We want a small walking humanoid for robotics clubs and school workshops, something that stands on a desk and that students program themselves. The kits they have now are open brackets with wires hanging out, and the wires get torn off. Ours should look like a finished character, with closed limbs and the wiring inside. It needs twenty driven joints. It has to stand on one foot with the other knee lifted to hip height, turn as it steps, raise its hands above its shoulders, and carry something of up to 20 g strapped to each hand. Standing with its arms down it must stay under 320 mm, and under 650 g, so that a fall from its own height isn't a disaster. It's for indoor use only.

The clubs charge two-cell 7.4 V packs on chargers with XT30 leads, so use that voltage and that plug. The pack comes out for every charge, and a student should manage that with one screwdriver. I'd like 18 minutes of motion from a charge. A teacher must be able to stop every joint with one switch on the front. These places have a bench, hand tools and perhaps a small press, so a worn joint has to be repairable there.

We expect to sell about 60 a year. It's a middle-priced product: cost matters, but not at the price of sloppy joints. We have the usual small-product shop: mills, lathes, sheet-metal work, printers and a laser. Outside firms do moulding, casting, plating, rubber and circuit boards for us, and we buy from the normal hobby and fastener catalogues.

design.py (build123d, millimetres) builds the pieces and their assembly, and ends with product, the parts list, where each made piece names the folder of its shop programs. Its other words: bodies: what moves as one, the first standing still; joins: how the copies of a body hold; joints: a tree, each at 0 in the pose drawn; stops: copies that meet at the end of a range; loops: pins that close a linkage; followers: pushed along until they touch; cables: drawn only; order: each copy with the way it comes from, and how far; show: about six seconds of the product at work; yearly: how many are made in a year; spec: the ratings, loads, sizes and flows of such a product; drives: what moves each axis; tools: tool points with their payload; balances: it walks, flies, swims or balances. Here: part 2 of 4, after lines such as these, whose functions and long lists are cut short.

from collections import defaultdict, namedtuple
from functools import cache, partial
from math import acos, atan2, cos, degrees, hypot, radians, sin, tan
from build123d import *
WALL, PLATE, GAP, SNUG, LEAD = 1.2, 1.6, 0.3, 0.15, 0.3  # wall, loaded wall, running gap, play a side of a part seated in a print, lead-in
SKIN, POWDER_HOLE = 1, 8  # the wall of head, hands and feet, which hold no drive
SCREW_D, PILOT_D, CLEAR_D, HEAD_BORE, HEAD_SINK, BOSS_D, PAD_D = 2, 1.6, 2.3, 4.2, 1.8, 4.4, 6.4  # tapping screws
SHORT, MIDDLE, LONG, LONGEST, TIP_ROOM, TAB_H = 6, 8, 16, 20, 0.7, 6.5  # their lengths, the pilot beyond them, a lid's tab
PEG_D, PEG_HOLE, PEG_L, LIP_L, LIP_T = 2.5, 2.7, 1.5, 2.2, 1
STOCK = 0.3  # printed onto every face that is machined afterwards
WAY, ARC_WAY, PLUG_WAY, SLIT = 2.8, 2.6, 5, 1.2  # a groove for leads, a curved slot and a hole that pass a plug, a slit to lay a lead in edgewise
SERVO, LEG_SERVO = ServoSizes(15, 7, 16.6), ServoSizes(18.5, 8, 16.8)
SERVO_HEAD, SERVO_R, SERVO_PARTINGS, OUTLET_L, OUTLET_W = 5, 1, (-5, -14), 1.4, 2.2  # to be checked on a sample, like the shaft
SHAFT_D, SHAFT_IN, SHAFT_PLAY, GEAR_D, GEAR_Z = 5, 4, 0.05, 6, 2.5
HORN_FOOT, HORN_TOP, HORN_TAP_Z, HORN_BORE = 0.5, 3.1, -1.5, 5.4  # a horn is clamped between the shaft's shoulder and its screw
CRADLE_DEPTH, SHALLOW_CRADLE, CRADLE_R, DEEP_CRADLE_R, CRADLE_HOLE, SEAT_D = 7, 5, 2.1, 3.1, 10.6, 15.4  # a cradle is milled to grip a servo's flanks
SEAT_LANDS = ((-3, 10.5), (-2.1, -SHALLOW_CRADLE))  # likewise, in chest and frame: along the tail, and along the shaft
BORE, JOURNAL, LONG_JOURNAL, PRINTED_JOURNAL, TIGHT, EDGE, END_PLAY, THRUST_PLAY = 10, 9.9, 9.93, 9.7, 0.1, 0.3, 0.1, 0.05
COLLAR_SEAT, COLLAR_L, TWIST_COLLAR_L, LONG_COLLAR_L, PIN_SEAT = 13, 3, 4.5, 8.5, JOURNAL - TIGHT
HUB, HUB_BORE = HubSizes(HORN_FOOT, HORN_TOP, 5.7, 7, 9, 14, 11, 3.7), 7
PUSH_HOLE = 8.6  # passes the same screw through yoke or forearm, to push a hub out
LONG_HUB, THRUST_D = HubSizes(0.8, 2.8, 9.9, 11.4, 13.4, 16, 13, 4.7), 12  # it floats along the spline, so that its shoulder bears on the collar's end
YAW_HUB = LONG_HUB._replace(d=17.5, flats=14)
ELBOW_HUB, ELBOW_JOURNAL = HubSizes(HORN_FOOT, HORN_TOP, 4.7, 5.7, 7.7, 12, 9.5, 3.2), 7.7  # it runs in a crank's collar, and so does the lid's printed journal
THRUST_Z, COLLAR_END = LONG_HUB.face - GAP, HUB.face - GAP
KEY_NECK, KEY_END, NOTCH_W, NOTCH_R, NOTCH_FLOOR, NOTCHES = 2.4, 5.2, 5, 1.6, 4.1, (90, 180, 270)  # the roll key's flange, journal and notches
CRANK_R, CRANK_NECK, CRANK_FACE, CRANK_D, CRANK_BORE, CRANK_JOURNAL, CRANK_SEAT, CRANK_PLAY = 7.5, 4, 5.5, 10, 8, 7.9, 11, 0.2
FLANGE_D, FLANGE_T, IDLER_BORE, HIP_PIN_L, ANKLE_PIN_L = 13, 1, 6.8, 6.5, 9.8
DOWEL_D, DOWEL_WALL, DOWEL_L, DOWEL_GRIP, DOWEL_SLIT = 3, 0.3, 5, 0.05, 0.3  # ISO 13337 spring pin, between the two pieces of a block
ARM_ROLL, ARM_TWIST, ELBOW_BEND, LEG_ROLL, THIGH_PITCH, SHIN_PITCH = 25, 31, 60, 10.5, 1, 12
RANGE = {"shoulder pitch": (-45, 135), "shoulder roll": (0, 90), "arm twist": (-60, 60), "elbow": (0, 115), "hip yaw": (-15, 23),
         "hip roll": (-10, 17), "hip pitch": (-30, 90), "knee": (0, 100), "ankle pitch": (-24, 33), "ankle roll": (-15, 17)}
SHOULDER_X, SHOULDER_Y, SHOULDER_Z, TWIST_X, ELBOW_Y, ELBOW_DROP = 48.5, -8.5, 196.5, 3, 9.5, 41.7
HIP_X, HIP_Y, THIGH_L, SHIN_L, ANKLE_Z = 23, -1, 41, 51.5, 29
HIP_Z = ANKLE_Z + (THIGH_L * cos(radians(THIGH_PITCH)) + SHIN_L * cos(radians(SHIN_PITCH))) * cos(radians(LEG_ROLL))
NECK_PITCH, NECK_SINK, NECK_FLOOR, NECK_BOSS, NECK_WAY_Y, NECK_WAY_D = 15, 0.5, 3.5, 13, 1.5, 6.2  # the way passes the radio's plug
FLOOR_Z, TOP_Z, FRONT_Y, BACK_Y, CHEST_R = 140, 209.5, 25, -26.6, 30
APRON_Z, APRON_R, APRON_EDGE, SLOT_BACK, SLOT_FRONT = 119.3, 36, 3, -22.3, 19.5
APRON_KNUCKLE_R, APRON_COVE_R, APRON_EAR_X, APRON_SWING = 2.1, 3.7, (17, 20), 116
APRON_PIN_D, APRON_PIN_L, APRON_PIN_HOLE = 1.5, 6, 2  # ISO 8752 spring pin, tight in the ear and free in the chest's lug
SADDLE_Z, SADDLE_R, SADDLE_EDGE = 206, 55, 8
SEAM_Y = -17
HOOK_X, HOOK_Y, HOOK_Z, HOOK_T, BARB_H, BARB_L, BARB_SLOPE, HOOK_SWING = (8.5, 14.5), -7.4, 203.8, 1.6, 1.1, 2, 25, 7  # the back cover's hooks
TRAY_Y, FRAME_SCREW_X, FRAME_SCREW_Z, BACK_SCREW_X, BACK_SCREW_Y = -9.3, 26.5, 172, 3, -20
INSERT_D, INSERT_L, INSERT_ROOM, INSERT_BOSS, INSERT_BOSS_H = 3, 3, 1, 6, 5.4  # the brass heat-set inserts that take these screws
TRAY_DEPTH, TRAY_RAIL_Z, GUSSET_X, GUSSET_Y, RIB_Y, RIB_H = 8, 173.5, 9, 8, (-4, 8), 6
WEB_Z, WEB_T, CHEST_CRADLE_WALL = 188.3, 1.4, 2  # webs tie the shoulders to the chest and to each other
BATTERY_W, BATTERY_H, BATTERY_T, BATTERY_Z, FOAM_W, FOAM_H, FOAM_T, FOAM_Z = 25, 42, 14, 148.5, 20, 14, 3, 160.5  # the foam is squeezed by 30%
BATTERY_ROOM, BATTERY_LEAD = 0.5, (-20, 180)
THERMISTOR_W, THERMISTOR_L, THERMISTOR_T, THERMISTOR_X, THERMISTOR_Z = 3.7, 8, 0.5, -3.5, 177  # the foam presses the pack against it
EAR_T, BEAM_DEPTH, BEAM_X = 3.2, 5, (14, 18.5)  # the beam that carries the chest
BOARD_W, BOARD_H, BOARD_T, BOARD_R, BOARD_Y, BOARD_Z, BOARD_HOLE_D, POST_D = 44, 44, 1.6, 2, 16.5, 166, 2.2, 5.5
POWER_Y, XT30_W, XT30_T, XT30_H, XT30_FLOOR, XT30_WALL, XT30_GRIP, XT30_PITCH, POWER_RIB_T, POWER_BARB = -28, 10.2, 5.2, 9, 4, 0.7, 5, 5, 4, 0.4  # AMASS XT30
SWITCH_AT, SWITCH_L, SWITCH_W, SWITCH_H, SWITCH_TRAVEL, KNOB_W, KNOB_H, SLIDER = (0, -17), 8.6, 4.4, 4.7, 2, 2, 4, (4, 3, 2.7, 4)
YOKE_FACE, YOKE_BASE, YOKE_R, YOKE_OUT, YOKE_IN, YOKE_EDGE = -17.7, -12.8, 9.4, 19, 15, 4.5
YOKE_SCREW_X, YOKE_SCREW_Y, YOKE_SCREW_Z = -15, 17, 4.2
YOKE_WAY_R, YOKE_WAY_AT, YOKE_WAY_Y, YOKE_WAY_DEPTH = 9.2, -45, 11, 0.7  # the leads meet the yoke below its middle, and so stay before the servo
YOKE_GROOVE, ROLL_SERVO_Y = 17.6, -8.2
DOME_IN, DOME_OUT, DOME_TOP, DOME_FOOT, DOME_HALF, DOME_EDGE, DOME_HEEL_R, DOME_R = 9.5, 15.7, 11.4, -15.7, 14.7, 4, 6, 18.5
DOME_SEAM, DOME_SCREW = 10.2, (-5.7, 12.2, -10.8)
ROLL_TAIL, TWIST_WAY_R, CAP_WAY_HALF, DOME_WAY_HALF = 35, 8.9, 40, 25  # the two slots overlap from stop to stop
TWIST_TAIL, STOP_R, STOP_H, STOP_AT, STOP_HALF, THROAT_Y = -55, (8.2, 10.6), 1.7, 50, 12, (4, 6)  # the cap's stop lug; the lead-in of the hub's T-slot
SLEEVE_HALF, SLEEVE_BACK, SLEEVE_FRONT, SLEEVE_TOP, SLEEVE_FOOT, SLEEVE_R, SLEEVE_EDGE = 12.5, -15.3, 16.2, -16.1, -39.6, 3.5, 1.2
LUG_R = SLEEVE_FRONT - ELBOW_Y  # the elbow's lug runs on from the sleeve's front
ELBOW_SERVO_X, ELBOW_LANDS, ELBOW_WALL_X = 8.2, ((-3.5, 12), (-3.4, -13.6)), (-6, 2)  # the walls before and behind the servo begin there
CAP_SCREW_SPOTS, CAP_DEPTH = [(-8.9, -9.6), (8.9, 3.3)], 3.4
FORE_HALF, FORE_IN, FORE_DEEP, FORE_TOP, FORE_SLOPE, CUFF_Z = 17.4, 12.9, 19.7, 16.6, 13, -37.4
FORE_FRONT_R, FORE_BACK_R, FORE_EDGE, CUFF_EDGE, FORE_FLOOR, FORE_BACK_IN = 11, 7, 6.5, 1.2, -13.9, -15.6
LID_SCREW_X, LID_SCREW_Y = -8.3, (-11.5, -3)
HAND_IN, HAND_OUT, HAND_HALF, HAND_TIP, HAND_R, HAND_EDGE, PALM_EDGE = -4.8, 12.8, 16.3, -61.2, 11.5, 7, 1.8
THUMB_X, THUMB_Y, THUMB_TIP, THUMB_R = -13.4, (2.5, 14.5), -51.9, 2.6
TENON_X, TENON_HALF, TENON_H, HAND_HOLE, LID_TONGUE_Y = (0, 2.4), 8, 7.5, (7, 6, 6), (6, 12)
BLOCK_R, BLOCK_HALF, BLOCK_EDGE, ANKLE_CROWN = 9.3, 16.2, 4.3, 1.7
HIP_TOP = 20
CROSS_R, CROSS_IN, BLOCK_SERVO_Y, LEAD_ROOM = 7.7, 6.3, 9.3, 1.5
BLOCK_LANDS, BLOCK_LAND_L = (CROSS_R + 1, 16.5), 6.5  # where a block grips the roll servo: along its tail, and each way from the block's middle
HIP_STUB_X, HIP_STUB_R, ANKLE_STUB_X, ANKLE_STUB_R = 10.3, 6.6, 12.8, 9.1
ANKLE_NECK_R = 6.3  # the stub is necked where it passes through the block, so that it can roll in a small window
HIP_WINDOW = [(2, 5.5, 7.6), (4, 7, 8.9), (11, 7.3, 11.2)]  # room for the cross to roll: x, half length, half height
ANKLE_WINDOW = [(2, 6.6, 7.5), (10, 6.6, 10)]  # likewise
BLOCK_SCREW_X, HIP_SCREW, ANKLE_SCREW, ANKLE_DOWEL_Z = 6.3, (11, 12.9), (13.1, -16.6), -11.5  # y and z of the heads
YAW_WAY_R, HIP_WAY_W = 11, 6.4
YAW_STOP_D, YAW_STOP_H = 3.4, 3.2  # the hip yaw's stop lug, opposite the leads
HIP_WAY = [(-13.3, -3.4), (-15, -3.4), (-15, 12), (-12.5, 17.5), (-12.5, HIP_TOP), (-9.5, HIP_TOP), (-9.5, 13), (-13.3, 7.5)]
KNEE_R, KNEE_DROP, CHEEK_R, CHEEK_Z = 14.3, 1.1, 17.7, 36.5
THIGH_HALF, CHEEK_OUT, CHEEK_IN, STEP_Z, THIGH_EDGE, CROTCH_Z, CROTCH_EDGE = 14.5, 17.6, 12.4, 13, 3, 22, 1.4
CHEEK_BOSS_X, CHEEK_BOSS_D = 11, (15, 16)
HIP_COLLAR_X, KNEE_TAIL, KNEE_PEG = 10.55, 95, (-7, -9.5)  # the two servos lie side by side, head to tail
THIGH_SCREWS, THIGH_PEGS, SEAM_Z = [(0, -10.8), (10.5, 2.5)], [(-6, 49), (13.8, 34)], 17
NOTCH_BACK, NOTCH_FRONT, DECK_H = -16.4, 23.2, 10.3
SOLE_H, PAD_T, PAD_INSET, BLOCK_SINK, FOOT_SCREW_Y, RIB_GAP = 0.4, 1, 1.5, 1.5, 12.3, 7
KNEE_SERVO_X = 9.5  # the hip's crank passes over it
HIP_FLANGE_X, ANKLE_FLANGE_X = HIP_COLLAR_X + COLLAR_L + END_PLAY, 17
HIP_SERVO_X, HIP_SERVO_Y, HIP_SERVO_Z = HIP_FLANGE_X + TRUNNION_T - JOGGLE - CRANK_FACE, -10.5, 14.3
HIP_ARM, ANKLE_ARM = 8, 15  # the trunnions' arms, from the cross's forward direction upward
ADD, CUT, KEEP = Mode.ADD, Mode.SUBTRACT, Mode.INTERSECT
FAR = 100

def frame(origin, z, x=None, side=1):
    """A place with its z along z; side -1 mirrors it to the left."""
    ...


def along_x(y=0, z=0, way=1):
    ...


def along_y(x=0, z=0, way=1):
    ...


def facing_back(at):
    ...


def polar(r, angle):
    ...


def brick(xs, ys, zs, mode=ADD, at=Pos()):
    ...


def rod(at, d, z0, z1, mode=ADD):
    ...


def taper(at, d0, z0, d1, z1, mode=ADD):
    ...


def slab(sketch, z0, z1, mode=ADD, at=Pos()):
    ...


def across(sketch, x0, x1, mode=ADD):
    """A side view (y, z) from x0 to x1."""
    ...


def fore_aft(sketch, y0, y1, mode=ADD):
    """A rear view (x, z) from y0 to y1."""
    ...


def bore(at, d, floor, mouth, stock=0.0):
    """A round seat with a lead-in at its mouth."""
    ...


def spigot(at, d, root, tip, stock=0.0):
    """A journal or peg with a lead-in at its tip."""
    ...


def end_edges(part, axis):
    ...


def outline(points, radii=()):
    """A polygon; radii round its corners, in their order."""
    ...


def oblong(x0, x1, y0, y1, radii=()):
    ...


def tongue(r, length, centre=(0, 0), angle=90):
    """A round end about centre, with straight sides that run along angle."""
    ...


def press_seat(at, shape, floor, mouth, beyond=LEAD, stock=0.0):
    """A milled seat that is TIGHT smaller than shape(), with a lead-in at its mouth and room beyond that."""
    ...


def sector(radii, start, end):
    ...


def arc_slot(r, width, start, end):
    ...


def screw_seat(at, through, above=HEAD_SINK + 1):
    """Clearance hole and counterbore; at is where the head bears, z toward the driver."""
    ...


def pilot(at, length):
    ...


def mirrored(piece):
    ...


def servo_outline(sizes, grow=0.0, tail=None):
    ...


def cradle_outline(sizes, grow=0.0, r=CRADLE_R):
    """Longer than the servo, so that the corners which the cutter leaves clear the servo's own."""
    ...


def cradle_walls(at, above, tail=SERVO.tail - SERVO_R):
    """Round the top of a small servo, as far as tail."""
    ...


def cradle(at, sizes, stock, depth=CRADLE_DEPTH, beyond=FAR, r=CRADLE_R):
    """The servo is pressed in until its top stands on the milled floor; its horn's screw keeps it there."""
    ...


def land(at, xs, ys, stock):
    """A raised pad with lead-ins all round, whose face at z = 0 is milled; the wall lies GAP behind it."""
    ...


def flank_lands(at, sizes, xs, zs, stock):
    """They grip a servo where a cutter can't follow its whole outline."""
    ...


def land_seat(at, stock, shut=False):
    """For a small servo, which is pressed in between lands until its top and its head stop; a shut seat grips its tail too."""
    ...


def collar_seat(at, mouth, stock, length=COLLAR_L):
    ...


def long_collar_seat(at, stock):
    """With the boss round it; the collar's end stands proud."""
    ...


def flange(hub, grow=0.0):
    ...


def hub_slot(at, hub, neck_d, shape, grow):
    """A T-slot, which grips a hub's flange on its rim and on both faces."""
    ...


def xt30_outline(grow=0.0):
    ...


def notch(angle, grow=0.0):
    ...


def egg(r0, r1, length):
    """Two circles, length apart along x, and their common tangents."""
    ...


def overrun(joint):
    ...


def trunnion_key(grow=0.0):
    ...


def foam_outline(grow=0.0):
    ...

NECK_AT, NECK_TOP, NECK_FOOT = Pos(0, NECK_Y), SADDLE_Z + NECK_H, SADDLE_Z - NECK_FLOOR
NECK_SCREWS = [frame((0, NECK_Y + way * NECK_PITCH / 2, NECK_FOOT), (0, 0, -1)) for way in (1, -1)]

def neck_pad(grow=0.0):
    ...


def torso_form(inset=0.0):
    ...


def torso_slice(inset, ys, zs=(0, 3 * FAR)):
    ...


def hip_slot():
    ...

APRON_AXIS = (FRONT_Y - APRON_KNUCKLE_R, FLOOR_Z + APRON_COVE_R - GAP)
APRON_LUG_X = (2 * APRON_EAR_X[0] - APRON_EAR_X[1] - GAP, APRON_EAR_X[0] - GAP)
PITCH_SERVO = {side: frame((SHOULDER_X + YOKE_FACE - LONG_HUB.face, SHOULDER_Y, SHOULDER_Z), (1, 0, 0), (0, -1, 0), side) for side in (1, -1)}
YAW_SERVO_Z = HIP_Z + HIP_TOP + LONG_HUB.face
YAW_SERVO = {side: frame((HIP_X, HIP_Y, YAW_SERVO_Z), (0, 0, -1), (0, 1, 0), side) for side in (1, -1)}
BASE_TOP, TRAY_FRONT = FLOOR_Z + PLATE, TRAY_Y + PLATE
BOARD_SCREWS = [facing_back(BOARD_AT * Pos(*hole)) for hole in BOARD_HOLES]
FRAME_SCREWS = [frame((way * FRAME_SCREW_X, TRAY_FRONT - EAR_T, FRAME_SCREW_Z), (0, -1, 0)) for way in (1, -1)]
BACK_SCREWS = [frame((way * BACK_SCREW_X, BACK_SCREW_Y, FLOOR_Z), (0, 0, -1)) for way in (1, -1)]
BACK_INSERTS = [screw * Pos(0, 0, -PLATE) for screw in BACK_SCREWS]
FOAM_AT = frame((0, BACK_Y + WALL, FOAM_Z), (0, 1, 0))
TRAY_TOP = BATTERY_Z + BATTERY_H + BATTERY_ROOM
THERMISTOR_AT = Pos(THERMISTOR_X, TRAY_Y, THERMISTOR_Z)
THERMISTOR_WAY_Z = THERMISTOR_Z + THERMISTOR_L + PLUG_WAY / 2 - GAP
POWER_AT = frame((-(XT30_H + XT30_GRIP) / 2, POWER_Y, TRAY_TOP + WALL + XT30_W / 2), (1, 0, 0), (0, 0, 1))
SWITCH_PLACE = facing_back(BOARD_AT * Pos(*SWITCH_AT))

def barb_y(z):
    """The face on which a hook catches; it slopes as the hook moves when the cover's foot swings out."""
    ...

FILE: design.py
@cache
def make_chest(stock=0.0):
    low, play = HOOK_Z + SNUG, THRUST_PLAY
    catch = outline([(HOOK_Y - 2 * BARB_L, low), (barb_y(low) - play, low), (barb_y(TOP_Z) - play, TOP_Z), (HOOK_Y - 2 * BARB_L, TOP_Z)])
    web_x, bulkhead_y = PITCH_SERVO[1].position.X, SHOULDER_Y + SERVO_HEAD + GAP
    with BuildPart() as room:
        add(torso_form(WALL))
        for side in (1, -1):
            brick((side * web_x, side * (web_x + WEB_T)), (-FAR, FAR), (WEB_Z, TOP_Z), CUT)
            brick((side * (FRAME_SCREW_X - BOSS_D / 2), side * FAR), (TRAY_FRONT, TRAY_FRONT + MIDDLE), (FRAME_SCREW_Z - BOSS_D / 2, FRAME_SCREW_Z + BOSS_D / 2), CUT)
            across(catch, side * HOOK_X[0], side * HOOK_X[1], CUT)
        brick((-web_x, web_x), (bulkhead_y, bulkhead_y + WEB_T), (WEB_Z, TOP_Z), CUT)
        slab(neck_pad(WALL), NECK_FOOT, TOP_Z, CUT, NECK_AT)
        for side in (1, -1):
            across(tongue(APRON_KNUCKLE_R, FAR, APRON_AXIS, 0), *(side * x for x in APRON_LUG_X), CUT)
    lip_r = APRON_COVE_R - GAP
    with BuildPart() as chest:
        add(torso_slice(0, (SEAM_Y, FAR)))
        add(room.part, mode=CUT)
        across(oblong(-FAR, APRON_AXIS[0] + lip_r, FLOOR_Z, 3 * FAR, (0, lip_r)), -FAR, FAR, KEEP)  # the apron's cove turns round this edge
        for side in (1, -1):
            notch_x = side * APRON_LUG_X[1], side * (APRON_EAR_X[1] + GAP)
            for swing in (0, APRON_SWING):
                across(tongue(APRON_KNUCKLE_R + GAP, 2 * APRON_COVE_R, APRON_AXIS, swing - 90), *notch_x, CUT)
            rod(along_x(*APRON_AXIS, side), APRON_PIN_HOLE, *APRON_LUG_X, CUT)
        for side, servo in PITCH_SERVO.items():
            (_, tail), (_, depth) = SEAT_LANDS
            half = SERVO.w / 2 + GAP + CHEST_CRADLE_WALL
            brick((-SERVO_HEAD - GAP, tail + GAP), (-half, half), (depth, WEB_T + GAP), at=servo)  # its cradle is open to the back, and is milled from there
            long_collar_seat(servo, stock)
            land_seat(servo, stock)
            way = arc_slot(YOKE_WAY_R, ARC_WAY, *(YOKE_WAY_AT + end for end in RANGE["shoulder pitch"]))  # for the arm's leads
            slab(way, side * (web_x + WEB_T), side * FAR, CUT, Pos(0, SHOULDER_Y, SHOULDER_Z) * Plane.YZ.location)
        half = (KNOB_W + SWITCH_TRAVEL) / 2 + GAP
        slab(oblong(-half, half, -KNOB_W / 2 - GAP, KNOB_W / 2 + GAP, (GAP,) * 4), 0, FAR, CUT, SWITCH_PLACE)
        slab(neck_pad(SNUG), SADDLE_Z - NECK_SINK, TOP_Z, CUT, NECK_AT)
        rod(NECK_AT * Pos(0, NECK_WAY_Y), NECK_WAY_D, NECK_FOOT, TOP_Z, CUT)
        for screw in NECK_SCREWS:
            rod(screw, CLEAR_D, -SHORT, 0, CUT)
        for screw in FRAME_SCREWS:
            pilot(screw, MIDDLE)
    return chest.part


@cache
def make_apron(stock=0.0):
    """It hangs with its top edge against the chest's, and its two ears lie flush in the chest's front."""
    y, z = APRON_AXIS
    ear = oblong(y - APRON_KNUCKLE_R, FRONT_Y, FLOOR_Z - 2 * APRON_KNUCKLE_R, z, (APRON_KNUCKLE_R,))
    with BuildPart() as apron:
        add(torso_slice(0, (SLOT_FRONT, FAR), (0, FLOOR_Z)))
        add(torso_form(WALL), mode=CUT)
        rod(along_x(y, z), 2 * APRON_COVE_R, -FAR, FAR, CUT)
        for side in (1, -1):
            across(ear, *(side * x for x in APRON_EAR_X))
            rod(along_x(y, z, side), 2 * APRON_KNUCKLE_R, *APRON_EAR_X)
        if not stock:  # drilled afterwards
            rod(along_x(y, z), APRON_PIN_D, -FAR, FAR, CUT)
    return apron.part


@cache
def make_back_cover():
    with BuildPart() as room:
        add(torso_form(WALL))
        slab(foam_outline(1), -FAR, 0, CUT, FOAM_AT)
        brick((-BACK_SCREW_X - INSERT_BOSS / 2, BACK_SCREW_X + INSERT_BOSS / 2), (-FAR, BACK_SCREW_Y + INSERT_BOSS / 2), (BASE_TOP, BASE_TOP + INSERT_BOSS_H), CUT)
    lip_z = (BASE_TOP + MIDDLE, SHOULDER_Z - SEAT_D / 2 - GAP)
    with BuildPart() as lip:
        add(torso_slice(WALL / 2, (SEAM_Y - LIP_L, SEAM_Y), lip_z))
        add(torso_slice(WALL + SNUG, (SEAM_Y, SEAM_Y + LIP_L), lip_z))
        add(torso_form(WALL + SNUG + LIP_T), mode=CUT)
    foot, top, root = HOOK_Z - HOOK_T, HOOK_Z + BARB_H, SEAM_Y - TRAY_DEPTH
    hook = outline([(SEAM_Y - 2 * HOOK_T, foot), (HOOK_Y + BARB_L, foot), (HOOK_Y + BARB_L, top), (barb_y(top), top), (HOOK_Y, HOOK_Z), (SEAM_Y, HOOK_Z),
                    (SEAM_Y, TOP_Z), (root, TOP_Z), (root, TOP_Z - HOOK_T)])
    with BuildPart() as hooks:  # they go under the chest's top before the foot is swung in and screwed
        for way in (1, -1):
            across(hook, way * HOOK_X[0], way * HOOK_X[1])
        add(torso_form(WALL / 2), mode=KEEP)
    with BuildPart() as cover:
        add(torso_slice(0, (-FAR, SEAM_Y)))
        add(room.part, mode=CUT)
        add(lip.part)
        add(hooks.part)
        hip_slot()
        for insert in BACK_INSERTS:
            rod(insert, INSERT_D, -INSERT_L - INSERT_ROOM, 0, CUT)
    return cover.part


def yaw_stop_groove(side):
    """Takes out the groove for the hip block's lug, which slides in from the front; its ends stop the leg before the slot can nip the leads."""
    at, zs = Pos(side * HIP_X, HIP_Y), (FLOOR_Z, HIP_Z + HIP_TOP + YAW_STOP_H + GAP)
    width, play = YAW_STOP_D + 2 * GAP, degrees(GAP / YAW_WAY_R)
    start, end = sorted(90 - side * angle for angle in overrun("hip yaw"))
    slab(arc_slot(YAW_WAY_R, width, start + play, end - play), *zs, CUT, at)
    brick((-width / 2, width / 2), (YAW_WAY_R, FAR), zs, CUT, at)


@cache
def make_torso_frame(stock=0.0):
    tray_x = BATTERY_W / 2 + BATTERY_ROOM
    with BuildPart() as part:
        add(torso_slice(WALL + SNUG, (-FAR, FAR), (FLOOR_Z - 1, BASE_TOP)))
        brick((-FAR, FAR), (-FAR, FAR), (0, FLOOR_Z), CUT)
        for way in (1, -1):  # for the apron's hinges
            brick((way * (APRON_LUG_X[0] - GAP), way * HIP_X), (APRON_AXIS[0] - APRON_KNUCKLE_R - GAP, FAR), (FLOOR_Z, BASE_TOP), CUT)
        brick((-tray_x - WALL, tray_x + WALL), (TRAY_Y, TRAY_FRONT), (BASE_TOP, TRAY_TOP + WALL))
        brick((-tray_x - WALL, tray_x + WALL), (TRAY_Y - TRAY_DEPTH, TRAY_Y), (BASE_TOP, TRAY_RAIL_Z))
        tip, ear = FRAME_SCREW_X + BOSS_D / 2, TRAY_FRONT - EAR_T
        half = [(tray_x + WALL, TRAY_Y - TRAY_DEPTH), (FRAME_SCREW_X - PAD_D / 2, ear), (tip, ear), (tip, TRAY_FRONT), (BEAM_X[1], TRAY_FRONT), (BEAM_X[0], TRAY_FRONT + BEAM_DEPTH)]
        slab(outline(half + [(-x, y) for x, y in half[::-1]]), FRAME_SCREW_Z - PAD_D / 2, FRAME_SCREW_Z + PAD_D / 2)
        brick((-tray_x, tray_x), (-FAR, TRAY_Y), (BATTERY_Z, TRAY_TOP), CUT)
        brick((-tray_x, tray_x), (-FAR, TRAY_Y), (BASE_TOP, BATTERY_Z - WALL), CUT)
        brick((-THERMISTOR_W / 2 - SNUG, THERMISTOR_W / 2 + SNUG), (0, THERMISTOR_T), (-SNUG, THERMISTOR_L + WALL), CUT, THERMISTOR_AT)
        rod(along_y(THERMISTOR_X, THERMISTOR_WAY_Z), PLUG_WAY, TRAY_Y, TRAY_FRONT, CUT)
        left = POWER_AT.position.X  # the tray's roof runs back to a clip for the power socket, where fingers reach the battery's plug
        slab(outline([(-tray_x, TRAY_Y), (left, POWER_Y - XT30_T / 2), (left + XT30_GRIP, POWER_Y - XT30_T / 2), (tray_x, TRAY_Y)]), TRAY_TOP, TRAY_TOP + WALL)
        brick((-XT30_W / 2 - WALL, XT30_W / 2 + WALL), (-XT30_T / 2 - WALL, XT30_T / 2), (0, XT30_GRIP), at=POWER_AT)
        slab(xt30_outline(), 0, XT30_GRIP, CUT, POWER_AT)
        brick((-XT30_W / 2, XT30_W / 2 - POWER_BARB), (0, FAR), (0, XT30_GRIP), CUT, POWER_AT)
        wall = POWER_Y + XT30_T / 2  # a rib takes the plug's pull
        across(outline([(wall, TRAY_TOP), (TRAY_Y, TRAY_TOP), (TRAY_Y, TRAY_TOP + WALL), (wall, TRAY_TOP + XT30_W)]), -POWER_RIB_T, 0)
        for way in (1, -1):
            across(outline([(TRAY_FRONT, BASE_TOP), (GUSSET_Y, BASE_TOP), (TRAY_FRONT, FRAME_SCREW_Z)]), way * GUSSET_X, way * (GUSSET_X + WALL))
        for y in RIB_Y:  # they carry a leg's bending from hip to hip
            brick((-HIP_X, HIP_X), (y - WALL / 2, y + WALL / 2), (BASE_TOP, BASE_TOP + RIB_H))
        for screw in BOARD_SCREWS:
            x, _, z = screw.position
            if x:
                brick((x - BOSS_D / 2, x + BOSS_D / 2), (RIB_Y[1], BOARD_Y), (BASE_TOP, z + BOSS_D / 2))
            else:
                rod(along_y(x, z), POST_D, TRAY_FRONT, BOARD_Y)
        for side, servo in YAW_SERVO.items():
            cradle_walls(servo, YAW_SERVO_Z - BASE_TOP, SERVO.tail + GAP + WALL)
            long_collar_seat(servo, stock)
            land_seat(servo, stock, shut=True)
            swing = sorted(-90 - side * angle for angle in overrun("hip yaw"))
            slab(arc_slot(YAW_WAY_R, ARC_WAY, *swing), FLOOR_Z, BASE_TOP, CUT, Pos(side * HIP_X, HIP_Y))
            yaw_stop_groove(side)
        for screw in BOARD_SCREWS:
            pilot(screw, SHORT)
        for screw in FRAME_SCREWS + BACK_SCREWS:
            rod(screw, CLEAR_D, -EAR_T, 0, CUT)
    return part.part


# ---------------------------------------------------------------- arm, drawn for the right side

YOKE_PITCH_HUB = frame((YOKE_FACE - LONG_HUB.face, 0, 0), (1, 0, 0), (0, 0, 1))
YOKE_ROLL_HUB = frame((0, ROLL_SERVO_Y, 0), (0, -1, 0))
YOKE_SCREWS = [frame((YOKE_SCREW_X, YOKE_SCREW_Y, way * YOKE_SCREW_Z), (0, 1, 0)) for way in (1, -1)]


def yoke_form():
    with BuildPart() as form:
        fore_aft(tongue(YOKE_R, FAR, angle=180), -YOKE_OUT, YOKE_OUT)
        fillet([edge for edge in end_edges(form, Axis.Y) if edge.center().X > 1 - FAR], YOKE_EDGE)
        brick((YOKE_FACE, FAR), (-FAR, FAR), (-FAR, FAR), KEEP)
    return form.part

@cache
def make_yoke(stock=0.0):
    with BuildPart() as yoke:
        add(yoke_form())
        brick((YOKE_BASE, FAR), (-YOKE_IN, FAR), (-FAR, FAR), CUT)
        brick((-FAR, FAR), (YOKE_IN, FAR), (-FAR, FAR), CUT)
        rod(YOKE_PITCH_HUB, THRUST_D + 2 * SNUG, LONG_HUB.face, LONG_HUB.end, CUT)
        press_seat(YOKE_PITCH_HUB, partial(flange, LONG_HUB), LONG_HUB.neck, LONG_HUB.face + YOKE_BASE - YOKE_FACE, stock=stock)
        press_seat(facing_back(YOKE_ROLL_HUB), partial(flange, HUB), -HUB.end, -YOKE_IN - ROLL_SERVO_Y, stock=stock)
        rod(YOKE_ROLL_HUB, PUSH_HOLE, HUB.neck, FAR, CUT)
        brick((YOKE_FACE, YOKE_BASE - WALL), (YOKE_WAY_Y - WAY, YOKE_IN), (-WAY / 2, WAY / 2), CUT)  # cable way
        for way in (1, -1):  # a branch of it for the right arm, and one for the left
            entry = Vector(polar(YOKE_WAY_R, way * YOKE_WAY_AT))
            run = Vector(YOKE_WAY_Y, 0) - entry
            across(tongue(ARC_WAY / 2, run.length, entry, degrees(atan2(run.Y, run.X))), YOKE_FACE, YOKE_FACE + YOKE_WAY_DEPTH, CUT)
        for screw in YOKE_SCREWS:
            pilot(screw, MIDDLE)
    return yoke.part


@cache
def make_yoke_cheek():
    with BuildPart() as cheek:
        add(yoke_form())
        brick((-FAR, FAR), (YOKE_IN, FAR), (-FAR, FAR), KEEP)
        spigot(along_y(), PRINTED_JOURNAL, YOKE_IN, DOME_HALF - COLLAR_L + GAP)
        rod(along_y(), IDLER_BORE, 0, YOKE_GROOVE, CUT)
        brick((YOKE_FACE + WALL, 0), (YOKE_IN, YOKE_GROOVE), (-WAY / 2, WAY / 2), CUT)  # cable way
        brick((-BORE, 0), (0, YOKE_IN), (-SLIT / 2, SLIT / 2), CUT)
        for screw in YOKE_SCREWS:
            screw_seat(screw, COLLAR_L)
    return cheek.part


DOME_SCREW_AT = frame(DOME_SCREW, (0, 1, 0))
TWIST_SERVO_Z = DOME_FOOT - HUB.face


def roll_servo(side=1):
    x, z = polar(1, -ROLL_TAIL)
    return frame((0, ROLL_SERVO_Y, 0), (0, -1, 0), (x, 0, z), side)


def twist_hub(side=1):
    return frame((TWIST_X, 0, TWIST_SERVO_Z), (0, 0, 1), (0, 1, 0), side)


def dome_form(inset=0.0):
    with BuildPart() as form:
        fore_aft(oblong(inset - DOME_IN, DOME_OUT - inset, -FAR, DOME_TOP - inset, (0, 0, DOME_R - inset, DOME_HEEL_R - inset)), inset - DOME_HALF, DOME_HALF - inset)
        fillet([edge for edge in end_edges(form, Axis.Y) if edge.center().Z > 1 - FAR], DOME_EDGE - inset)
        brick((-FAR, FAR), (-FAR, FAR), (DOME_FOOT + inset, FAR), KEEP)
    return form.part


def flange_way(hub, grow=0.0):
    """The twist hub's seat, whose flats run straight on toward the lid."""
    with BuildSketch() as way:
        add(flange(hub, grow))
        add(oblong(0, DOME_HALF, -hub.flats / 2 - grow, hub.flats / 2 + grow, (0, hub.corner + grow, hub.corner + grow)))
    return way.sketch


def twist_slot(grow, mode, y0, y1):
    """The T-slot in which the twist hub slides to its seat in the shoulder."""
    brick((TWIST_X - JOURNAL / 2 - grow, TWIST_X + JOURNAL / 2 + grow), (min(0, y0) if mode == CUT else y0, y1), (DOME_FOOT, TWIST_SERVO_Z + HUB.end - LEAD - STOCK), mode)
    brick((TWIST_X - HUB.flats / 2 - grow, TWIST_X + HUB.flats / 2 + grow), (y0, y1), (TWIST_SERVO_Z + HUB.neck - grow, TWIST_SERVO_Z + HUB.end + grow), mode)


def stop_groove():
    """Takes out the groove in which the cap's lug runs; its ends stop the twist before the slots can nip the leads."""
    low, high = overrun("arm twist")
    room = sector((STOP_R[0] - GAP, STOP_R[1] + GAP), STOP_AT + low - STOP_HALF, STOP_AT + high + STOP_HALF)
    slab(room, DOME_FOOT, SLEEVE_TOP + STOP_H + GAP, CUT, Pos(TWIST_X, 0))


@cache
def shoulder_shell(stock):
    x, y, z = DOME_SCREW
    with BuildPart() as room:
        add(dome_form(WALL))
        brick((TWIST_X - HUB.flats / 2 - PLATE, FAR), (-FAR, FAR), (-FAR, TWIST_SERVO_Z + HUB.end + WALL), CUT)
        brick((-FAR, x + PAD_D / 2), (y - MIDDLE - TIP_ROOM - WALL, FAR), (-FAR, z + PAD_D / 2), CUT)
        rod(roll_servo(), SEAT_D, 0, FAR, CUT)
        rod(roll_servo(), SEAT_D, -FAR, -SERVO.h - SNUG, CUT)
        slab(cradle_outline(SERVO._replace(tail=FAR), WALL), -CRADLE_DEPTH, FAR, CUT, roll_servo())
    with BuildPart() as shell:
        add(dome_form())
        add(room.part, mode=CUT)
        cradle(roll_servo(), SERVO, stock, beyond=SERVO.h + SNUG - CRADLE_DEPTH)
        rod(along_y(), CRADLE_HOLE, ROLL_SERVO_Y + SERVO.h, FAR, CUT)
        rod(roll_servo(), CRADLE_HOLE, -STOCK, FAR, CUT)
        for way in (1, -1):
            collar_seat(along_y(way=way), DOME_HALF, stock)
    return shell.part


@cache
def make_right_shoulder(stock=0.0):
    tight = -TIGHT / 2 - stock
    with BuildPart() as shoulder:
        add(shoulder_shell(stock))
        brick((-FAR, FAR), (DOME_SEAM, FAR), (-FAR, FAR), CUT)
        rod(along_y(), SEAT_D + 2 * SNUG, 0, FAR, CUT)
        hub_slot(twist_hub(), HUB, JOURNAL, flange_way, tight)
        twist_slot(SNUG, CUT, THROAT_Y[1], FAR)
        for y, grow in zip(THROAT_Y, (tight, SNUG)):  # lead-in from the loose channel to the tight seat
            with BuildSketch(Plane.XZ.offset(-y)):
                with Locations((TWIST_X, TWIST_SERVO_Z + (HUB.neck + HUB.end) / 2)):
                    Rectangle(HUB.flats + 2 * grow, HUB.end - HUB.neck + 2 * grow)
        loft(mode=CUT)
        stop_groove()
        slab(arc_slot(TWIST_WAY_R, ARC_WAY, 180 - DOME_WAY_HALF, 180 + DOME_WAY_HALF), DOME_FOOT, TWIST_SERVO_Z + HUB.end + WALL, CUT, Pos(TWIST_X, 0))  # cable way
        pilot(DOME_SCREW_AT, MIDDLE)
    return shoulder.part


@cache
def make_right_shoulder_lid(stock=0.0):
    with BuildPart() as lid:
        add(shoulder_shell(stock))
        brick((-FAR, FAR), (DOME_SEAM, FAR), (-FAR, FAR), KEEP)
        rod(along_y(), SEAT_D, ROLL_SERVO_Y + SERVO.h + SNUG, DOME_SEAM)
        rod(along_y(), CRADLE_HOLE, 0, DOME_SEAM, CUT)
        twist_slot(-SNUG, ADD, THROAT_Y[1], DOME_SEAM)
        brick((-FAR, FAR), (0, DOME_SEAM), (-FAR, SLEEVE_TOP + STOP_H + GAP), CUT)  # the tongue clears the stop lug
        hub_slot(twist_hub(), HUB, JOURNAL, flange, SNUG)
        stop_groove()
        screw_seat(DOME_SCREW_AT, COLLAR_L)
    return lid.part


CAP_FOOT = SLEEVE_TOP - CAP_DEPTH
CAP_SCREWS = [Pos(*spot, SLEEVE_TOP - HEAD_SINK) for spot in CAP_SCREW_SPOTS]
ELBOW_SERVO = {side: frame((ELBOW_SERVO_X, ELBOW_Y, -ELBOW_DROP), (1, 0, 0), (0, 0, 1), side) for side in (1, -1)}
TWIST_SERVO = {side: frame((0, 0, TWIST_SERVO_Z), (0, 0, 1), (*polar(1, TWIST_TAIL), 0), side) for side in (1, -1)}  # it fits the sleeve only on the slant
ELBOW_SEAT = FORE_IN - GAP  # the collars stand proud, and take the forearm's end play


def sleeve_plan(inset=0.0):
    return oblong(inset - SLEEVE_HALF, SLEEVE_HALF - inset, SLEEVE_BACK + inset, SLEEVE_FRONT - inset, (SLEEVE_R - inset,) * 4)


def cap_screw_bosses(d, z0, z1, mode):
    """Each runs out to the nearer side of the sleeve."""
    for x, y in CAP_SCREW_SPOTS:
        slab(tongue(d / 2, FAR, (x, y), 0 if x > 0 else 180), z0, z1, mode)


@cache
def make_right_upper_arm(stock=0.0):
    servo, axis, floor = ELBOW_SERVO[1], along_x(ELBOW_Y, -ELBOW_DROP), SLEEVE_FOOT + WALL
    (_, tail), _ = ELBOW_LANDS
    with BuildPart() as room:
        slab(sleeve_plan(WALL), floor, SLEEVE_TOP)
        cap_screw_bosses(BOSS_D, CAP_FOOT - TAB_H, CAP_FOOT, CUT)
        rod(TWIST_SERVO[1], SEAT_D + 2 * SNUG, -SNUG, COLLAR_END - GAP)
        rod(axis, 2 * LUG_R, -FAR, FAR, CUT)
        brick((ELBOW_WALL_X[0], FAR), (ELBOW_Y - SERVO.w / 2 - GAP - PLATE, FAR), (floor, tail - ELBOW_DROP), CUT)
    with BuildPart() as arm:
        slab(sleeve_plan(), SLEEVE_FOOT, SLEEVE_TOP)
        fillet(arm.faces().sort_by(Axis.Z)[0].edges(), SLEEVE_EDGE)
        rod(axis, 2 * LUG_R, -SLEEVE_HALF, SLEEVE_HALF)
        add(room.part, mode=CUT)
        pocket = oblong(-SERVO_HEAD - SNUG, FAR, -SERVO.w / 2 - GAP, SERVO.w / 2 + GAP, (SERVO_R + GAP, 0, 0, SERVO_R + GAP))
        slab(pocket, COLLAR_L - ELBOW_SEAT - ELBOW_SERVO_X, GAP, CUT, servo)  # it slides in from above, and finds its own place along the elbow's axis
        flank_lands(servo, SERVO, *ELBOW_LANDS, stock)
        slab(tongue(SHAFT_D / 2 + GAP, FAR, angle=0), 0, SLEEVE_HALF - WALL - ELBOW_SERVO_X, CUT, servo)
        brick((COLLAR_L - ELBOW_SEAT, ELBOW_WALL_X[1]), (0, ELBOW_Y), (floor, SLEEVE_TOP), CUT)  # for the twist servo's head, and both leads
        rod(servo, CRANK_BORE + 2 * GAP, 0, FAR, CUT)
        for way in (1, -1):
            bore(along_x(ELBOW_Y, -ELBOW_DROP, way), CRANK_SEAT, ELBOW_SEAT - COLLAR_L, ELBOW_SEAT, stock)
        for screw in CAP_SCREWS:
            pilot(screw, SHORT)
    return arm.part


@cache
def make_right_arm_cap(stock=0.0):
    """Carries the twist servo, its collar and the twist's stop lug."""
    servo = TWIST_SERVO[1]
    with BuildPart() as cap:
        slab(sleeve_plan(), SLEEVE_TOP - PLATE, SLEEVE_TOP)
        cap_screw_bosses(PAD_D, CAP_FOOT, SLEEVE_TOP, ADD)
        cradle_walls(servo, SLEEVE_TOP - TWIST_SERVO_Z)
        rod(servo, SEAT_D, 0, COLLAR_END)
        slab(sector(STOP_R, STOP_AT - STOP_HALF, STOP_AT + STOP_HALF), SLEEVE_TOP, SLEEVE_TOP + STOP_H)
        slab(sleeve_plan(WALL + SNUG), -FAR, 0, KEEP)
        cradle(servo, SERVO, stock, SHALLOW_CRADLE)
        rod(servo, CRADLE_HOLE, -STOCK, COLLAR_END, CUT)
        collar_seat(servo, COLLAR_END, stock, TWIST_COLLAR_L)
        slab(arc_slot(TWIST_WAY_R, ARC_WAY, 180 - CAP_WAY_HALF, 180 + CAP_WAY_HALF), CAP_FOOT, 0, CUT)  # cable way
        cap_screw_bosses(HEAD_BORE, SLEEVE_TOP - HEAD_SINK, SLEEVE_TOP, CUT)
        for screw in CAP_SCREWS:
            rod(screw, CLEAR_D, -COLLAR_L, 0, CUT)
    return cap.part


LID_SCREWS = [frame((LID_SCREW_X, y, CUFF_Z + HEAD_SINK), (0, 0, -1)) for y in LID_SCREW_Y]
HAND_SCREW = frame((TENON_X[0], 0, CUFF_Z + TENON_H - PAD_D / 2), (-1, 0, 0))
TAB_FOOT = CUFF_Z + HEAD_SINK + WALL


def elbow_hub(side=1):
    return frame((ELBOW_SERVO_X, ELBOW_Y, 0), (1, 0, 0), (0, 0, 1), side)


def forearm_form(inset=0.0):
    deep, top = FORE_DEEP - inset, lambda y: FORE_TOP - inset / cos(radians(FORE_SLOPE)) - y * tan(radians(FORE_SLOPE))
    with BuildPart() as form:
        across(outline([(-deep, -FAR), (deep, -FAR), (deep, top(deep)), (-deep, top(-deep))], (0, 0, FORE_FRONT_R - inset, FORE_BACK_R - inset)), inset - FORE_HALF, FORE_HALF - inset)
        fillet([edge for edge in end_edges(form, Axis.X) if edge.center().Z > 1 - FAR], FORE_EDGE - inset)
        brick((-FAR, FAR), (-FAR, FAR), (CUFF_Z + inset, FAR), KEEP)
        if not inset:
            fillet(form.faces().sort_by(Axis.Z)[0].edges(), CUFF_EDGE)
    return form.part


@cache
def forearm_shell():
    with BuildPart() as room:
        add(forearm_form(WALL))
        brick((-FORE_IN - WALL, FORE_IN + WALL), (FORE_BACK_IN - WALL, FAR), (FORE_FLOOR - WALL, FAR), CUT)
        across(tongue(ELBOW_HUB.d / 2 + PLATE, FAR, (ELBOW_Y, 0), 0), -FAR, FAR, CUT)
        brick((-FORE_IN, LID_SCREW_X + PAD_D / 2), (LID_SCREW_Y[0] - PAD_D / 2, LID_SCREW_Y[1] + PAD_D / 2), (-FAR, TAB_FOOT), CUT)
        brick((TENON_X[1], TENON_X[1] + MIDDLE), (-PAD_D / 2, PAD_D / 2), (-FAR, CUFF_Z + TENON_H), CUT)
    with BuildPart() as shell:
        add(forearm_form())
        add(room.part, mode=CUT)
        brick((-FORE_IN, FORE_IN), (FORE_BACK_IN, FAR), (FORE_FLOOR, FAR), CUT)
    return shell.part


@cache
def make_right_forearm(stock=0.0):
    with BuildPart() as forearm:
        add(forearm_shell())
        brick((-FAR, -FORE_IN), (-FAR, FAR), (-FAR, FAR), CUT)
        press_seat(facing_back(elbow_hub()), partial(flange, ELBOW_HUB), -ELBOW_HUB.end, LEAD - ELBOW_HUB.neck, ELBOW_HUB.neck - ELBOW_HUB.face, stock)
        rod(elbow_hub(), PUSH_HOLE, ELBOW_HUB.neck, FAR, CUT)
        brick((TENON_X[0] - SNUG, TENON_X[1]), (-TENON_HALF - SNUG, TENON_HALF + SNUG), (CUFF_Z, CUFF_Z + WALL), CUT)
        pilot(HAND_SCREW, MIDDLE)
        for screw in LID_SCREWS:
            screw_seat(screw, WALL)
    return forearm.part


@cache
def make_right_forearm_lid():
    with BuildPart() as lid:
        add(forearm_shell())
        brick((-FORE_IN, FAR), (-FAR, FAR), (-FAR, FAR), CUT)
        brick((WALL / 2 - FORE_HALF, LID_SCREW_X + BOSS_D / 2), (LID_SCREW_Y[0] - BOSS_D / 2, LID_SCREW_Y[1] + BOSS_D / 2), (TAB_FOOT, TAB_FOOT + TAB_H))
        for wall, way in ((CUFF_Z + WALL, 1), (FORE_FLOOR - WALL, -1)):  # locating tongues
            brick((WALL - FORE_HALF, -FORE_IN), LID_TONGUE_Y, (wall, wall + way * WALL))
            brick((-FORE_IN, LIP_L - FORE_IN), LID_TONGUE_Y, (wall + way * SNUG, wall + way * WALL))
        spigot(along_x(ELBOW_Y, way=-1), ELBOW_JOURNAL, FORE_IN, ELBOW_SEAT - COLLAR_L + GAP)
        rod(along_x(ELBOW_Y, way=-1), HORN_BORE, 0, FORE_HALF - PLATE, CUT)
        for screw in LID_SCREWS:
            pilot(screw, SHORT)
    return lid.part


def mitten_form(inset=0.0):
    with BuildPart() as form:
        across(oblong(inset - HAND_HALF, HAND_HALF - inset, HAND_TIP + inset, 0, (HAND_R - inset,) * 2), HAND_IN + inset, HAND_OUT - inset)
        for end, r in ((-1, HAND_EDGE), (0, PALM_EDGE)):
            fillet([edge for edge in form.faces().filter_by(Plane.YZ).sort_by(Axis.X)[end].edges() if edge.center().Z < -1], r - inset)
        brick((-FAR, FAR), (-FAR, FAR), (-FAR, CUFF_Z - inset), KEEP)
    return form.part


@cache
def make_right_hand():
    with BuildPart() as thumb:
        brick((THUMB_X, HAND_IN + THUMB_R), THUMB_Y, (THUMB_TIP, 0))
        fillet(thumb.edges(), THUMB_R)
        brick((-FAR, FAR), (-FAR, FAR), (-FAR, CUFF_Z), KEEP)
    with BuildPart() as hand:
        add(mitten_form())
        add(thumb.part)
        add(mitten_form(SKIN), mode=CUT)
        brick(TENON_X, (-TENON_HALF, TENON_HALF), (CUFF_Z, CUFF_Z + TENON_H))
        rod(HAND_SCREW, CLEAR_D, -COLLAR_L, 0, CUT)
        x, y, size = HAND_HOLE
        for way in (1, -1):  # let the powder out
            rod(Pos(x, way * y), size, CUFF_Z - WALL, CUFF_Z, CUT)
    return hand.part


@cache
def make_left_shoulder(stock=0.0):
    return mirrored(make_right_shoulder(stock))


@cache
def make_left_shoulder_lid(stock=0.0):
    return mirrored(make_right_shoulder_lid(stock))


@cache
def make_left_upper_arm(stock=0.0):
    return mirrored(make_right_upper_arm(stock))


@cache
def make_left_arm_cap(stock=0.0):
    return mirrored(make_right_arm_cap(stock))


@cache
def make_left_forearm(stock=0.0):
    return mirrored(make_right_forearm(stock))


@cache
def make_left_forearm_lid():
    return mirrored(make_right_forearm_lid())


@cache
def make_left_hand():
    return mirrored(make_right_hand())


# ---------------------------------------------------------------- hip and ankle: block, cross and roll servo

def roll_seat(tail):
    """The roll servo stands in its block, with the shaft forward; tail is 1 in the hip and -1 in the ankle."""
    return frame((0, BLOCK_SERVO_Y, 0), (0, 1, 0), (0, 0, tail))


YAW_HUB_AT = frame((0, 0, HIP_TOP + YAW_HUB.face), (0, 0, -1), (0, 1, 0))
CROSS_BACK = LEG_SERVO.h - BLOCK_SERVO_Y + LEAD_ROOM + WALL
ROLL_COLLAR_Y = {1: BLOCK_SERVO_Y + KEY_NECK + END_PLAY, -1: CROSS_BACK + END_PLAY}  # from the block's middle to each collar
BLOCK_FLOOR = {1: BLOCK_SERVO_Y - TIGHT / 2, -1: LEG_SERVO.h - BLOCK_SERVO_Y - TIGHT / 2}  # and to the lands that clamp the servo's top and base
ANKLE_FOOT = DECK_H - BLOCK_SINK - ANKLE_Z
FOOT_SCREWS = [frame((0, way * FOOT_SCREW_Y, ANKLE_FOOT - PLATE), (0, 0, -1)) for way in (1, -1)]


def block_pair(y, z):
    return [frame((way * BLOCK_SCREW_X, y, z), (0, 1, 0)) for way in (1, -1)]


# Two dowels put a block's collars in line. The hip's parts in its middle, with the dowels round the screws; the ankle's behind its front face
Block = namedtuple("Block", "name tail dowels screws screw_length")
HIP_BLOCK = Block("Hip", 1, block_pair(0, HIP_SCREW[1]), block_pair(*HIP_SCREW), LONGEST)
ANKLE_BLOCK = Block("Ankle", -1, block_pair(ROLL_COLLAR_Y[1], ANKLE_DOWEL_Z), block_pair(*ANKLE_SCREW), MIDDLE)


def block_body(tail, crown, end, windows, stock):
    """windows: (x, half length, half height) of the room that the cross and the cheeks sweep on each side."""
    servo = roll_seat(tail)
    with BuildPart() as block:
        fore_aft(tongue(BLOCK_R, FAR, (0, crown), 90 * tail), -BLOCK_HALF, BLOCK_HALF)
        fillet([edge for edge in end_edges(block, Axis.Y) if abs(edge.center().Z) < FAR / 1.5], BLOCK_EDGE)
        brick((-FAR, FAR), (-FAR, FAR), (-tail * FAR, end), KEEP)
        slab(servo_outline(LEG_SERVO, GAP), -LEG_SERVO.h - GAP, GAP, CUT, servo)  # the roll servo is gripped by its tail alone
        rod(along_y(), 2 * (CROSS_R + GAP), -ROLL_COLLAR_Y[-1], ROLL_COLLAR_Y[1], CUT)
        for way, mouth in ROLL_COLLAR_Y.items():
            flank_lands(servo, LEG_SERVO, BLOCK_LANDS, [way * y - BLOCK_SERVO_Y for y in (SNUG, BLOCK_LAND_L)], stock)
            land(along_y(way=-way) * Pos(0, 0, -BLOCK_FLOOR[way]), (CRADLE_R - LEG_SERVO.w / 2, LEG_SERVO.w / 2 - CRADLE_R), [way * tail * x for x in BLOCK_LANDS], stock)
            bore(along_y(way=way), COLLAR_SEAT, mouth + COLLAR_L, mouth, stock)
        for way in (1, -1):
            for x, length, height in windows:
                with BuildSketch(Plane.YZ.offset(way * x)):
                    SlotOverall(2 * height, 2 * length, rotation=90)
            loft(ruled=True, mode=CUT)
    return block.part


def block_piece(body, front, way, block, stock):
    """What lies in the space front (way 1), or the rest (way -1)."""
    with BuildPart() as piece:
        add(body)
        add(front, mode=KEEP if way > 0 else CUT)
        for screw, dowel in zip(block.screws, block.dowels):
            bore(dowel, DOWEL_D, way * (DOWEL_L / 2 + SNUG), 0, stock)
            if way > 0:
                screw_seat(screw, screw.position.Y - dowel.position.Y, FAR)
            else:
                pilot(screw, block.screw_length)
    return piece.part


def hip_front():
    with BuildPart() as space:
        brick((-FAR, FAR), (0, FAR), (-FAR, FAR))
    return space.part


def ankle_front(grow=0.0):
    parting, high = ROLL_COLLAR_Y[1], ANKLE_NECK_R + GAP + grow
    flank = high + 2 * BLOCK_R * tan(radians(LEG_ROLL))
    with BuildPart() as space:
        brick((-FAR, FAR), (parting, FAR), (-FAR, FAR))
        half = [(2 * BLOCK_R, -flank), (2 * BLOCK_R, flank), (0, high)]
        fore_aft(outline(half + [(-x, -z) for x, z in half]), 0, parting)
        brick((SERVO_R - LEG_SERVO.w / 2, LEG_SERVO.w / 2 - SERVO_R), (BLOCK_SERVO_Y - 2 * STOCK, parting), (-BLOCK_LANDS[1], 0))
        brick((-LEG_SERVO.w / 2 - SNUG - grow, LEG_SERVO.w / 2 + SNUG + grow), (BLOCK_SERVO_Y + GAP - grow, parting), (-FAR, 0))
    return space.part


@cache
def hip_block(stock):
    with BuildPart() as thigh:
        across(thigh_profile(-GAP), -CHEEK_OUT, CHEEK_OUT)
        across(oblong(0, FAR, 0, THIGH_L), -CHEEK_OUT, CHEEK_OUT)  # its room runs out through the front piece's top
        fore_aft(crotch(-GAP), -FAR, FAR, CUT)
    with BuildPart() as block:
        add(block_body(1, 0, HIP_TOP, HIP_WINDOW, stock))
        hub_slot(YAW_HUB_AT, YAW_HUB, THRUST_D, flange, -TIGHT / 2 - stock)
        for way in (1, -1):  # room for the thigh's cheek at the end of the roll
            rolled = Rot(0, -way * RANGE["hip roll"][1], 0)
            rod(rolled * along_x(0, CHEEK_Z - THIGH_L, way), 2 * CHEEK_R, CHEEK_IN - GAP, FAR, CUT)
            rod(rolled * along_x(way=way), CHEEK_BOSS_D[1] + GAP, HIP_COLLAR_X - GAP, FAR, CUT)
            lifted = Rot(0, -way * LEG_ROLL, 0) * Rot(RANGE["hip pitch"][1], 0, 0) * Pos(0, 0, -THIGH_L)
            add(lifted * thigh.part, mode=CUT)  # and, behind the apron, for the thigh when it is lifted
        across(outline(HIP_WAY), -HIP_WAY_W / 2, HIP_WAY_W / 2, CUT)  # cable way
        spigot(Pos(0, YAW_WAY_R), YAW_STOP_D, HIP_TOP, HIP_TOP + YAW_STOP_H)  # stop lug
    return block.part


@cache
def ankle_block(stock):
    with BuildPart() as block:
        add(block_body(-1, ANKLE_CROWN, ANKLE_FOOT, ANKLE_WINDOW, stock))
        for screw in FOOT_SCREWS:
            pilot(screw, MIDDLE)
    return block.part


@cache
def make_hip_block_front(stock=0.0):
    return block_piece(hip_block(stock), hip_front(), 1, HIP_BLOCK, stock)


@cache
def make_hip_block_rear(stock=0.0):
    return block_piece(hip_block(stock), hip_front(), -1, HIP_BLOCK, stock)


@cache
def make_ankle_block_front(stock=0.0):
    return block_piece(ankle_block(stock), ankle_front(), 1, ANKLE_BLOCK, stock)


@cache
def make_ankle_block_rear(stock=0.0):
    return block_piece(ankle_block(stock), ankle_front(SNUG), -1, ANKLE_BLOCK, stock)


def pin_frame(x, angle):
    """On the pitch axis, with x toward a crank pin that stands angle above the forward direction."""
    return frame((x, 0, 0), (1, 0, 0), (0, *polar(1, angle)))


CROSS_LUG_END = KEY_NECK - GAP


def cross(tail, swing, stubs, end, arm, floor, stock):
    servo, inside = roll_seat(tail), CROSS_BACK - WALL
    with BuildPart() as between:  # what lies between the lugs
        rod(Pos(), FAR, HORN_FOOT + stock, FAR)
        for angle in NOTCHES:
            with BuildPart(mode=CUT) as lug:
                slab(notch(angle, TIGHT / 2 + stock), 0, CROSS_LUG_END)
                chamfer(lug.faces().sort_by(Axis.Z)[-1].edges(), LEAD + stock)
    with BuildPart() as part:
        rod(along_y(), 2 * CROSS_R, -CROSS_BACK - stock, BLOCK_SERVO_Y + KEY_NECK)
        add(servo * between.part, mode=CUT)
        spigot(along_y(way=-1), JOURNAL, CROSS_BACK, ROLL_COLLAR_Y[-1] + COLLAR_L - GAP, stock)
        add(stubs)
        rod(along_y(), 2 * CROSS_IN, -inside, FAR, CUT)
        half = (LEG_SERVO.w / 2 + GAP) / cos(radians(swing))
        fan = [(0, -half), (LEG_SERVO.tail, -half - LEG_SERVO.tail * tan(radians(swing)))]
        slab(outline(fan + [(x, -y) for x, y in fan[::-1]]), -LEG_SERVO.h - GAP, FAR, CUT, servo)
        for at in (along_y(way=-1), along_x(way=-1)):
            rod(at, IDLER_BORE, 0, FAR, CUT)
        taper(along_y(way=-1), IDLER_BORE + 2 * WALL, inside, IDLER_BORE, CROSS_BACK, CUT)  # eases the leads round the servo's base
        press_seat(pin_frame(0, arm), trunnion_key, 0, end, LEAD + stock, stock)
        bore(along_x(way=-1), PIN_SEAT, floor, end, stock)  # the idler stops on its floor, and that sets the end play
    return part.part


@cache
def make_hip_cross(stock=0.0):
    with BuildPart() as stubs:  # the trunnion stops on a milled face
        rod(along_x(), 2 * HIP_STUB_R, -HIP_STUB_X, HIP_STUB_X + stock)
    return cross(1, RANGE["hip roll"][1] + 1, stubs.part, HIP_STUB_X, HIP_ARM, HIP_FLANGE_X - HIP_PIN_L, stock)

@cache
def make_ankle_cross(stock=0.0):
    roll = RANGE["ankle roll"][1]
    with BuildPart() as stubs:  # two drums, which reach over the block's crown and cover its windows
        rod(along_x(), 2 * ANKLE_STUB_R, -ANKLE_STUB_X, ANKLE_STUB_X + stock)
        brick((-FAR, FAR), (-FAR, FAR), (-FAR, -ANKLE_NECK_R - GAP), CUT)
        for way in (1, -1):
            fore_aft(Rot(0, 0, way * roll) * tongue(BLOCK_R + GAP, FAR, (0, ANKLE_CROWN), -90), -FAR, FAR, CUT)
        rod(along_x(), 2 * ANKLE_NECK_R, -ANKLE_STUB_X, ANKLE_STUB_X)
    return cross(-1, roll + 1, stubs.part, ANKLE_STUB_X, ANKLE_ARM, ANKLE_FLANGE_X - ANKLE_PIN_L, stock)


# ---------------------------------------------------------------- thigh

HIP_SERVO = frame((HIP_SERVO_X, HIP_SERVO_Y, HIP_SERVO_Z), (1, 0, 0), (0, *polar(1, KNEE_TAIL + 180)))
KNEE_SERVO = frame((KNEE_SERVO_X, 0, 0), (1, 0, 0), (0, *polar(1, KNEE_TAIL)))
THIGH_SEAM, CHEEK_SEAM = THIGH_HALF - THIGH_EDGE, CHEEK_OUT - THIGH_EDGE
THIGH_SCREW_AT = {way: [frame((way * (THIGH_HALF - HEAD_SINK), y, z), (way, 0, 0)) for y, z in THIGH_SCREWS] for way in (1, -1)}
HIP_ARMS = sorted(HIP_ARM - pitch for pitch in overrun("hip pitch"))


def thigh_profile(inset=0.0):
    return Pos(0, -KNEE_DROP) * Rot(0, 0, 90) * egg(KNEE_R - inset, CHEEK_R - inset, CHEEK_Z + KNEE_DROP)


def thigh_side(way, inset=0.0):
    """All of one side that lies beyond the seam: the low, narrow knee and the cheek above its step."""
    with BuildSketch() as upper:
        add(thigh_profile(inset))
        add(oblong(-FAR, FAR, STEP_Z + inset, FAR), mode=KEEP)
        fillet(upper.vertices().group_by(Axis.Y)[0], THIGH_EDGE + LEAD - inset)
    with BuildPart() as cheek:
        across(upper.sketch, way * THIGH_SEAM, way * (CHEEK_OUT - inset))
        fillet(cheek.faces().sort_by(Axis.X)[min(0, -way)].edges(), THIGH_EDGE - inset)
    with BuildPart() as side:
        across(thigh_profile(inset), 0, way * (THIGH_HALF - inset))
        fillet(side.faces().sort_by(Axis.X)[min(0, -way)].edges(), THIGH_EDGE - inset)
        brick((0, way * THIGH_SEAM), (-FAR, FAR), (-FAR, FAR), CUT)
        add(cheek.part)
    return side.part


def thigh_core_zone(mode):
    brick((-THIGH_SEAM, THIGH_SEAM), (-FAR, FAR), (-FAR, SEAM_Z), mode)
    brick((-CHEEK_SEAM, CHEEK_SEAM), (-FAR, FAR), (SEAM_Z, FAR), mode)


def crotch(grow=0.0):
    return tongue(CHEEK_IN + grow, FAR, (0, CROTCH_Z + CHEEK_IN))


def thigh_pegs(way):
    """Places on the seam; the cable cover carries a collar, and is placed by a third peg beside it, the link cover by the knee's boss."""
    pegs = [along_x(y, z, way) * Pos(0, 0, CHEEK_SEAM) for y, z in THIGH_PEGS]
    return pegs if way > 0 else pegs + [along_x(*KNEE_PEG, way) * Pos(0, 0, THIGH_SEAM)]
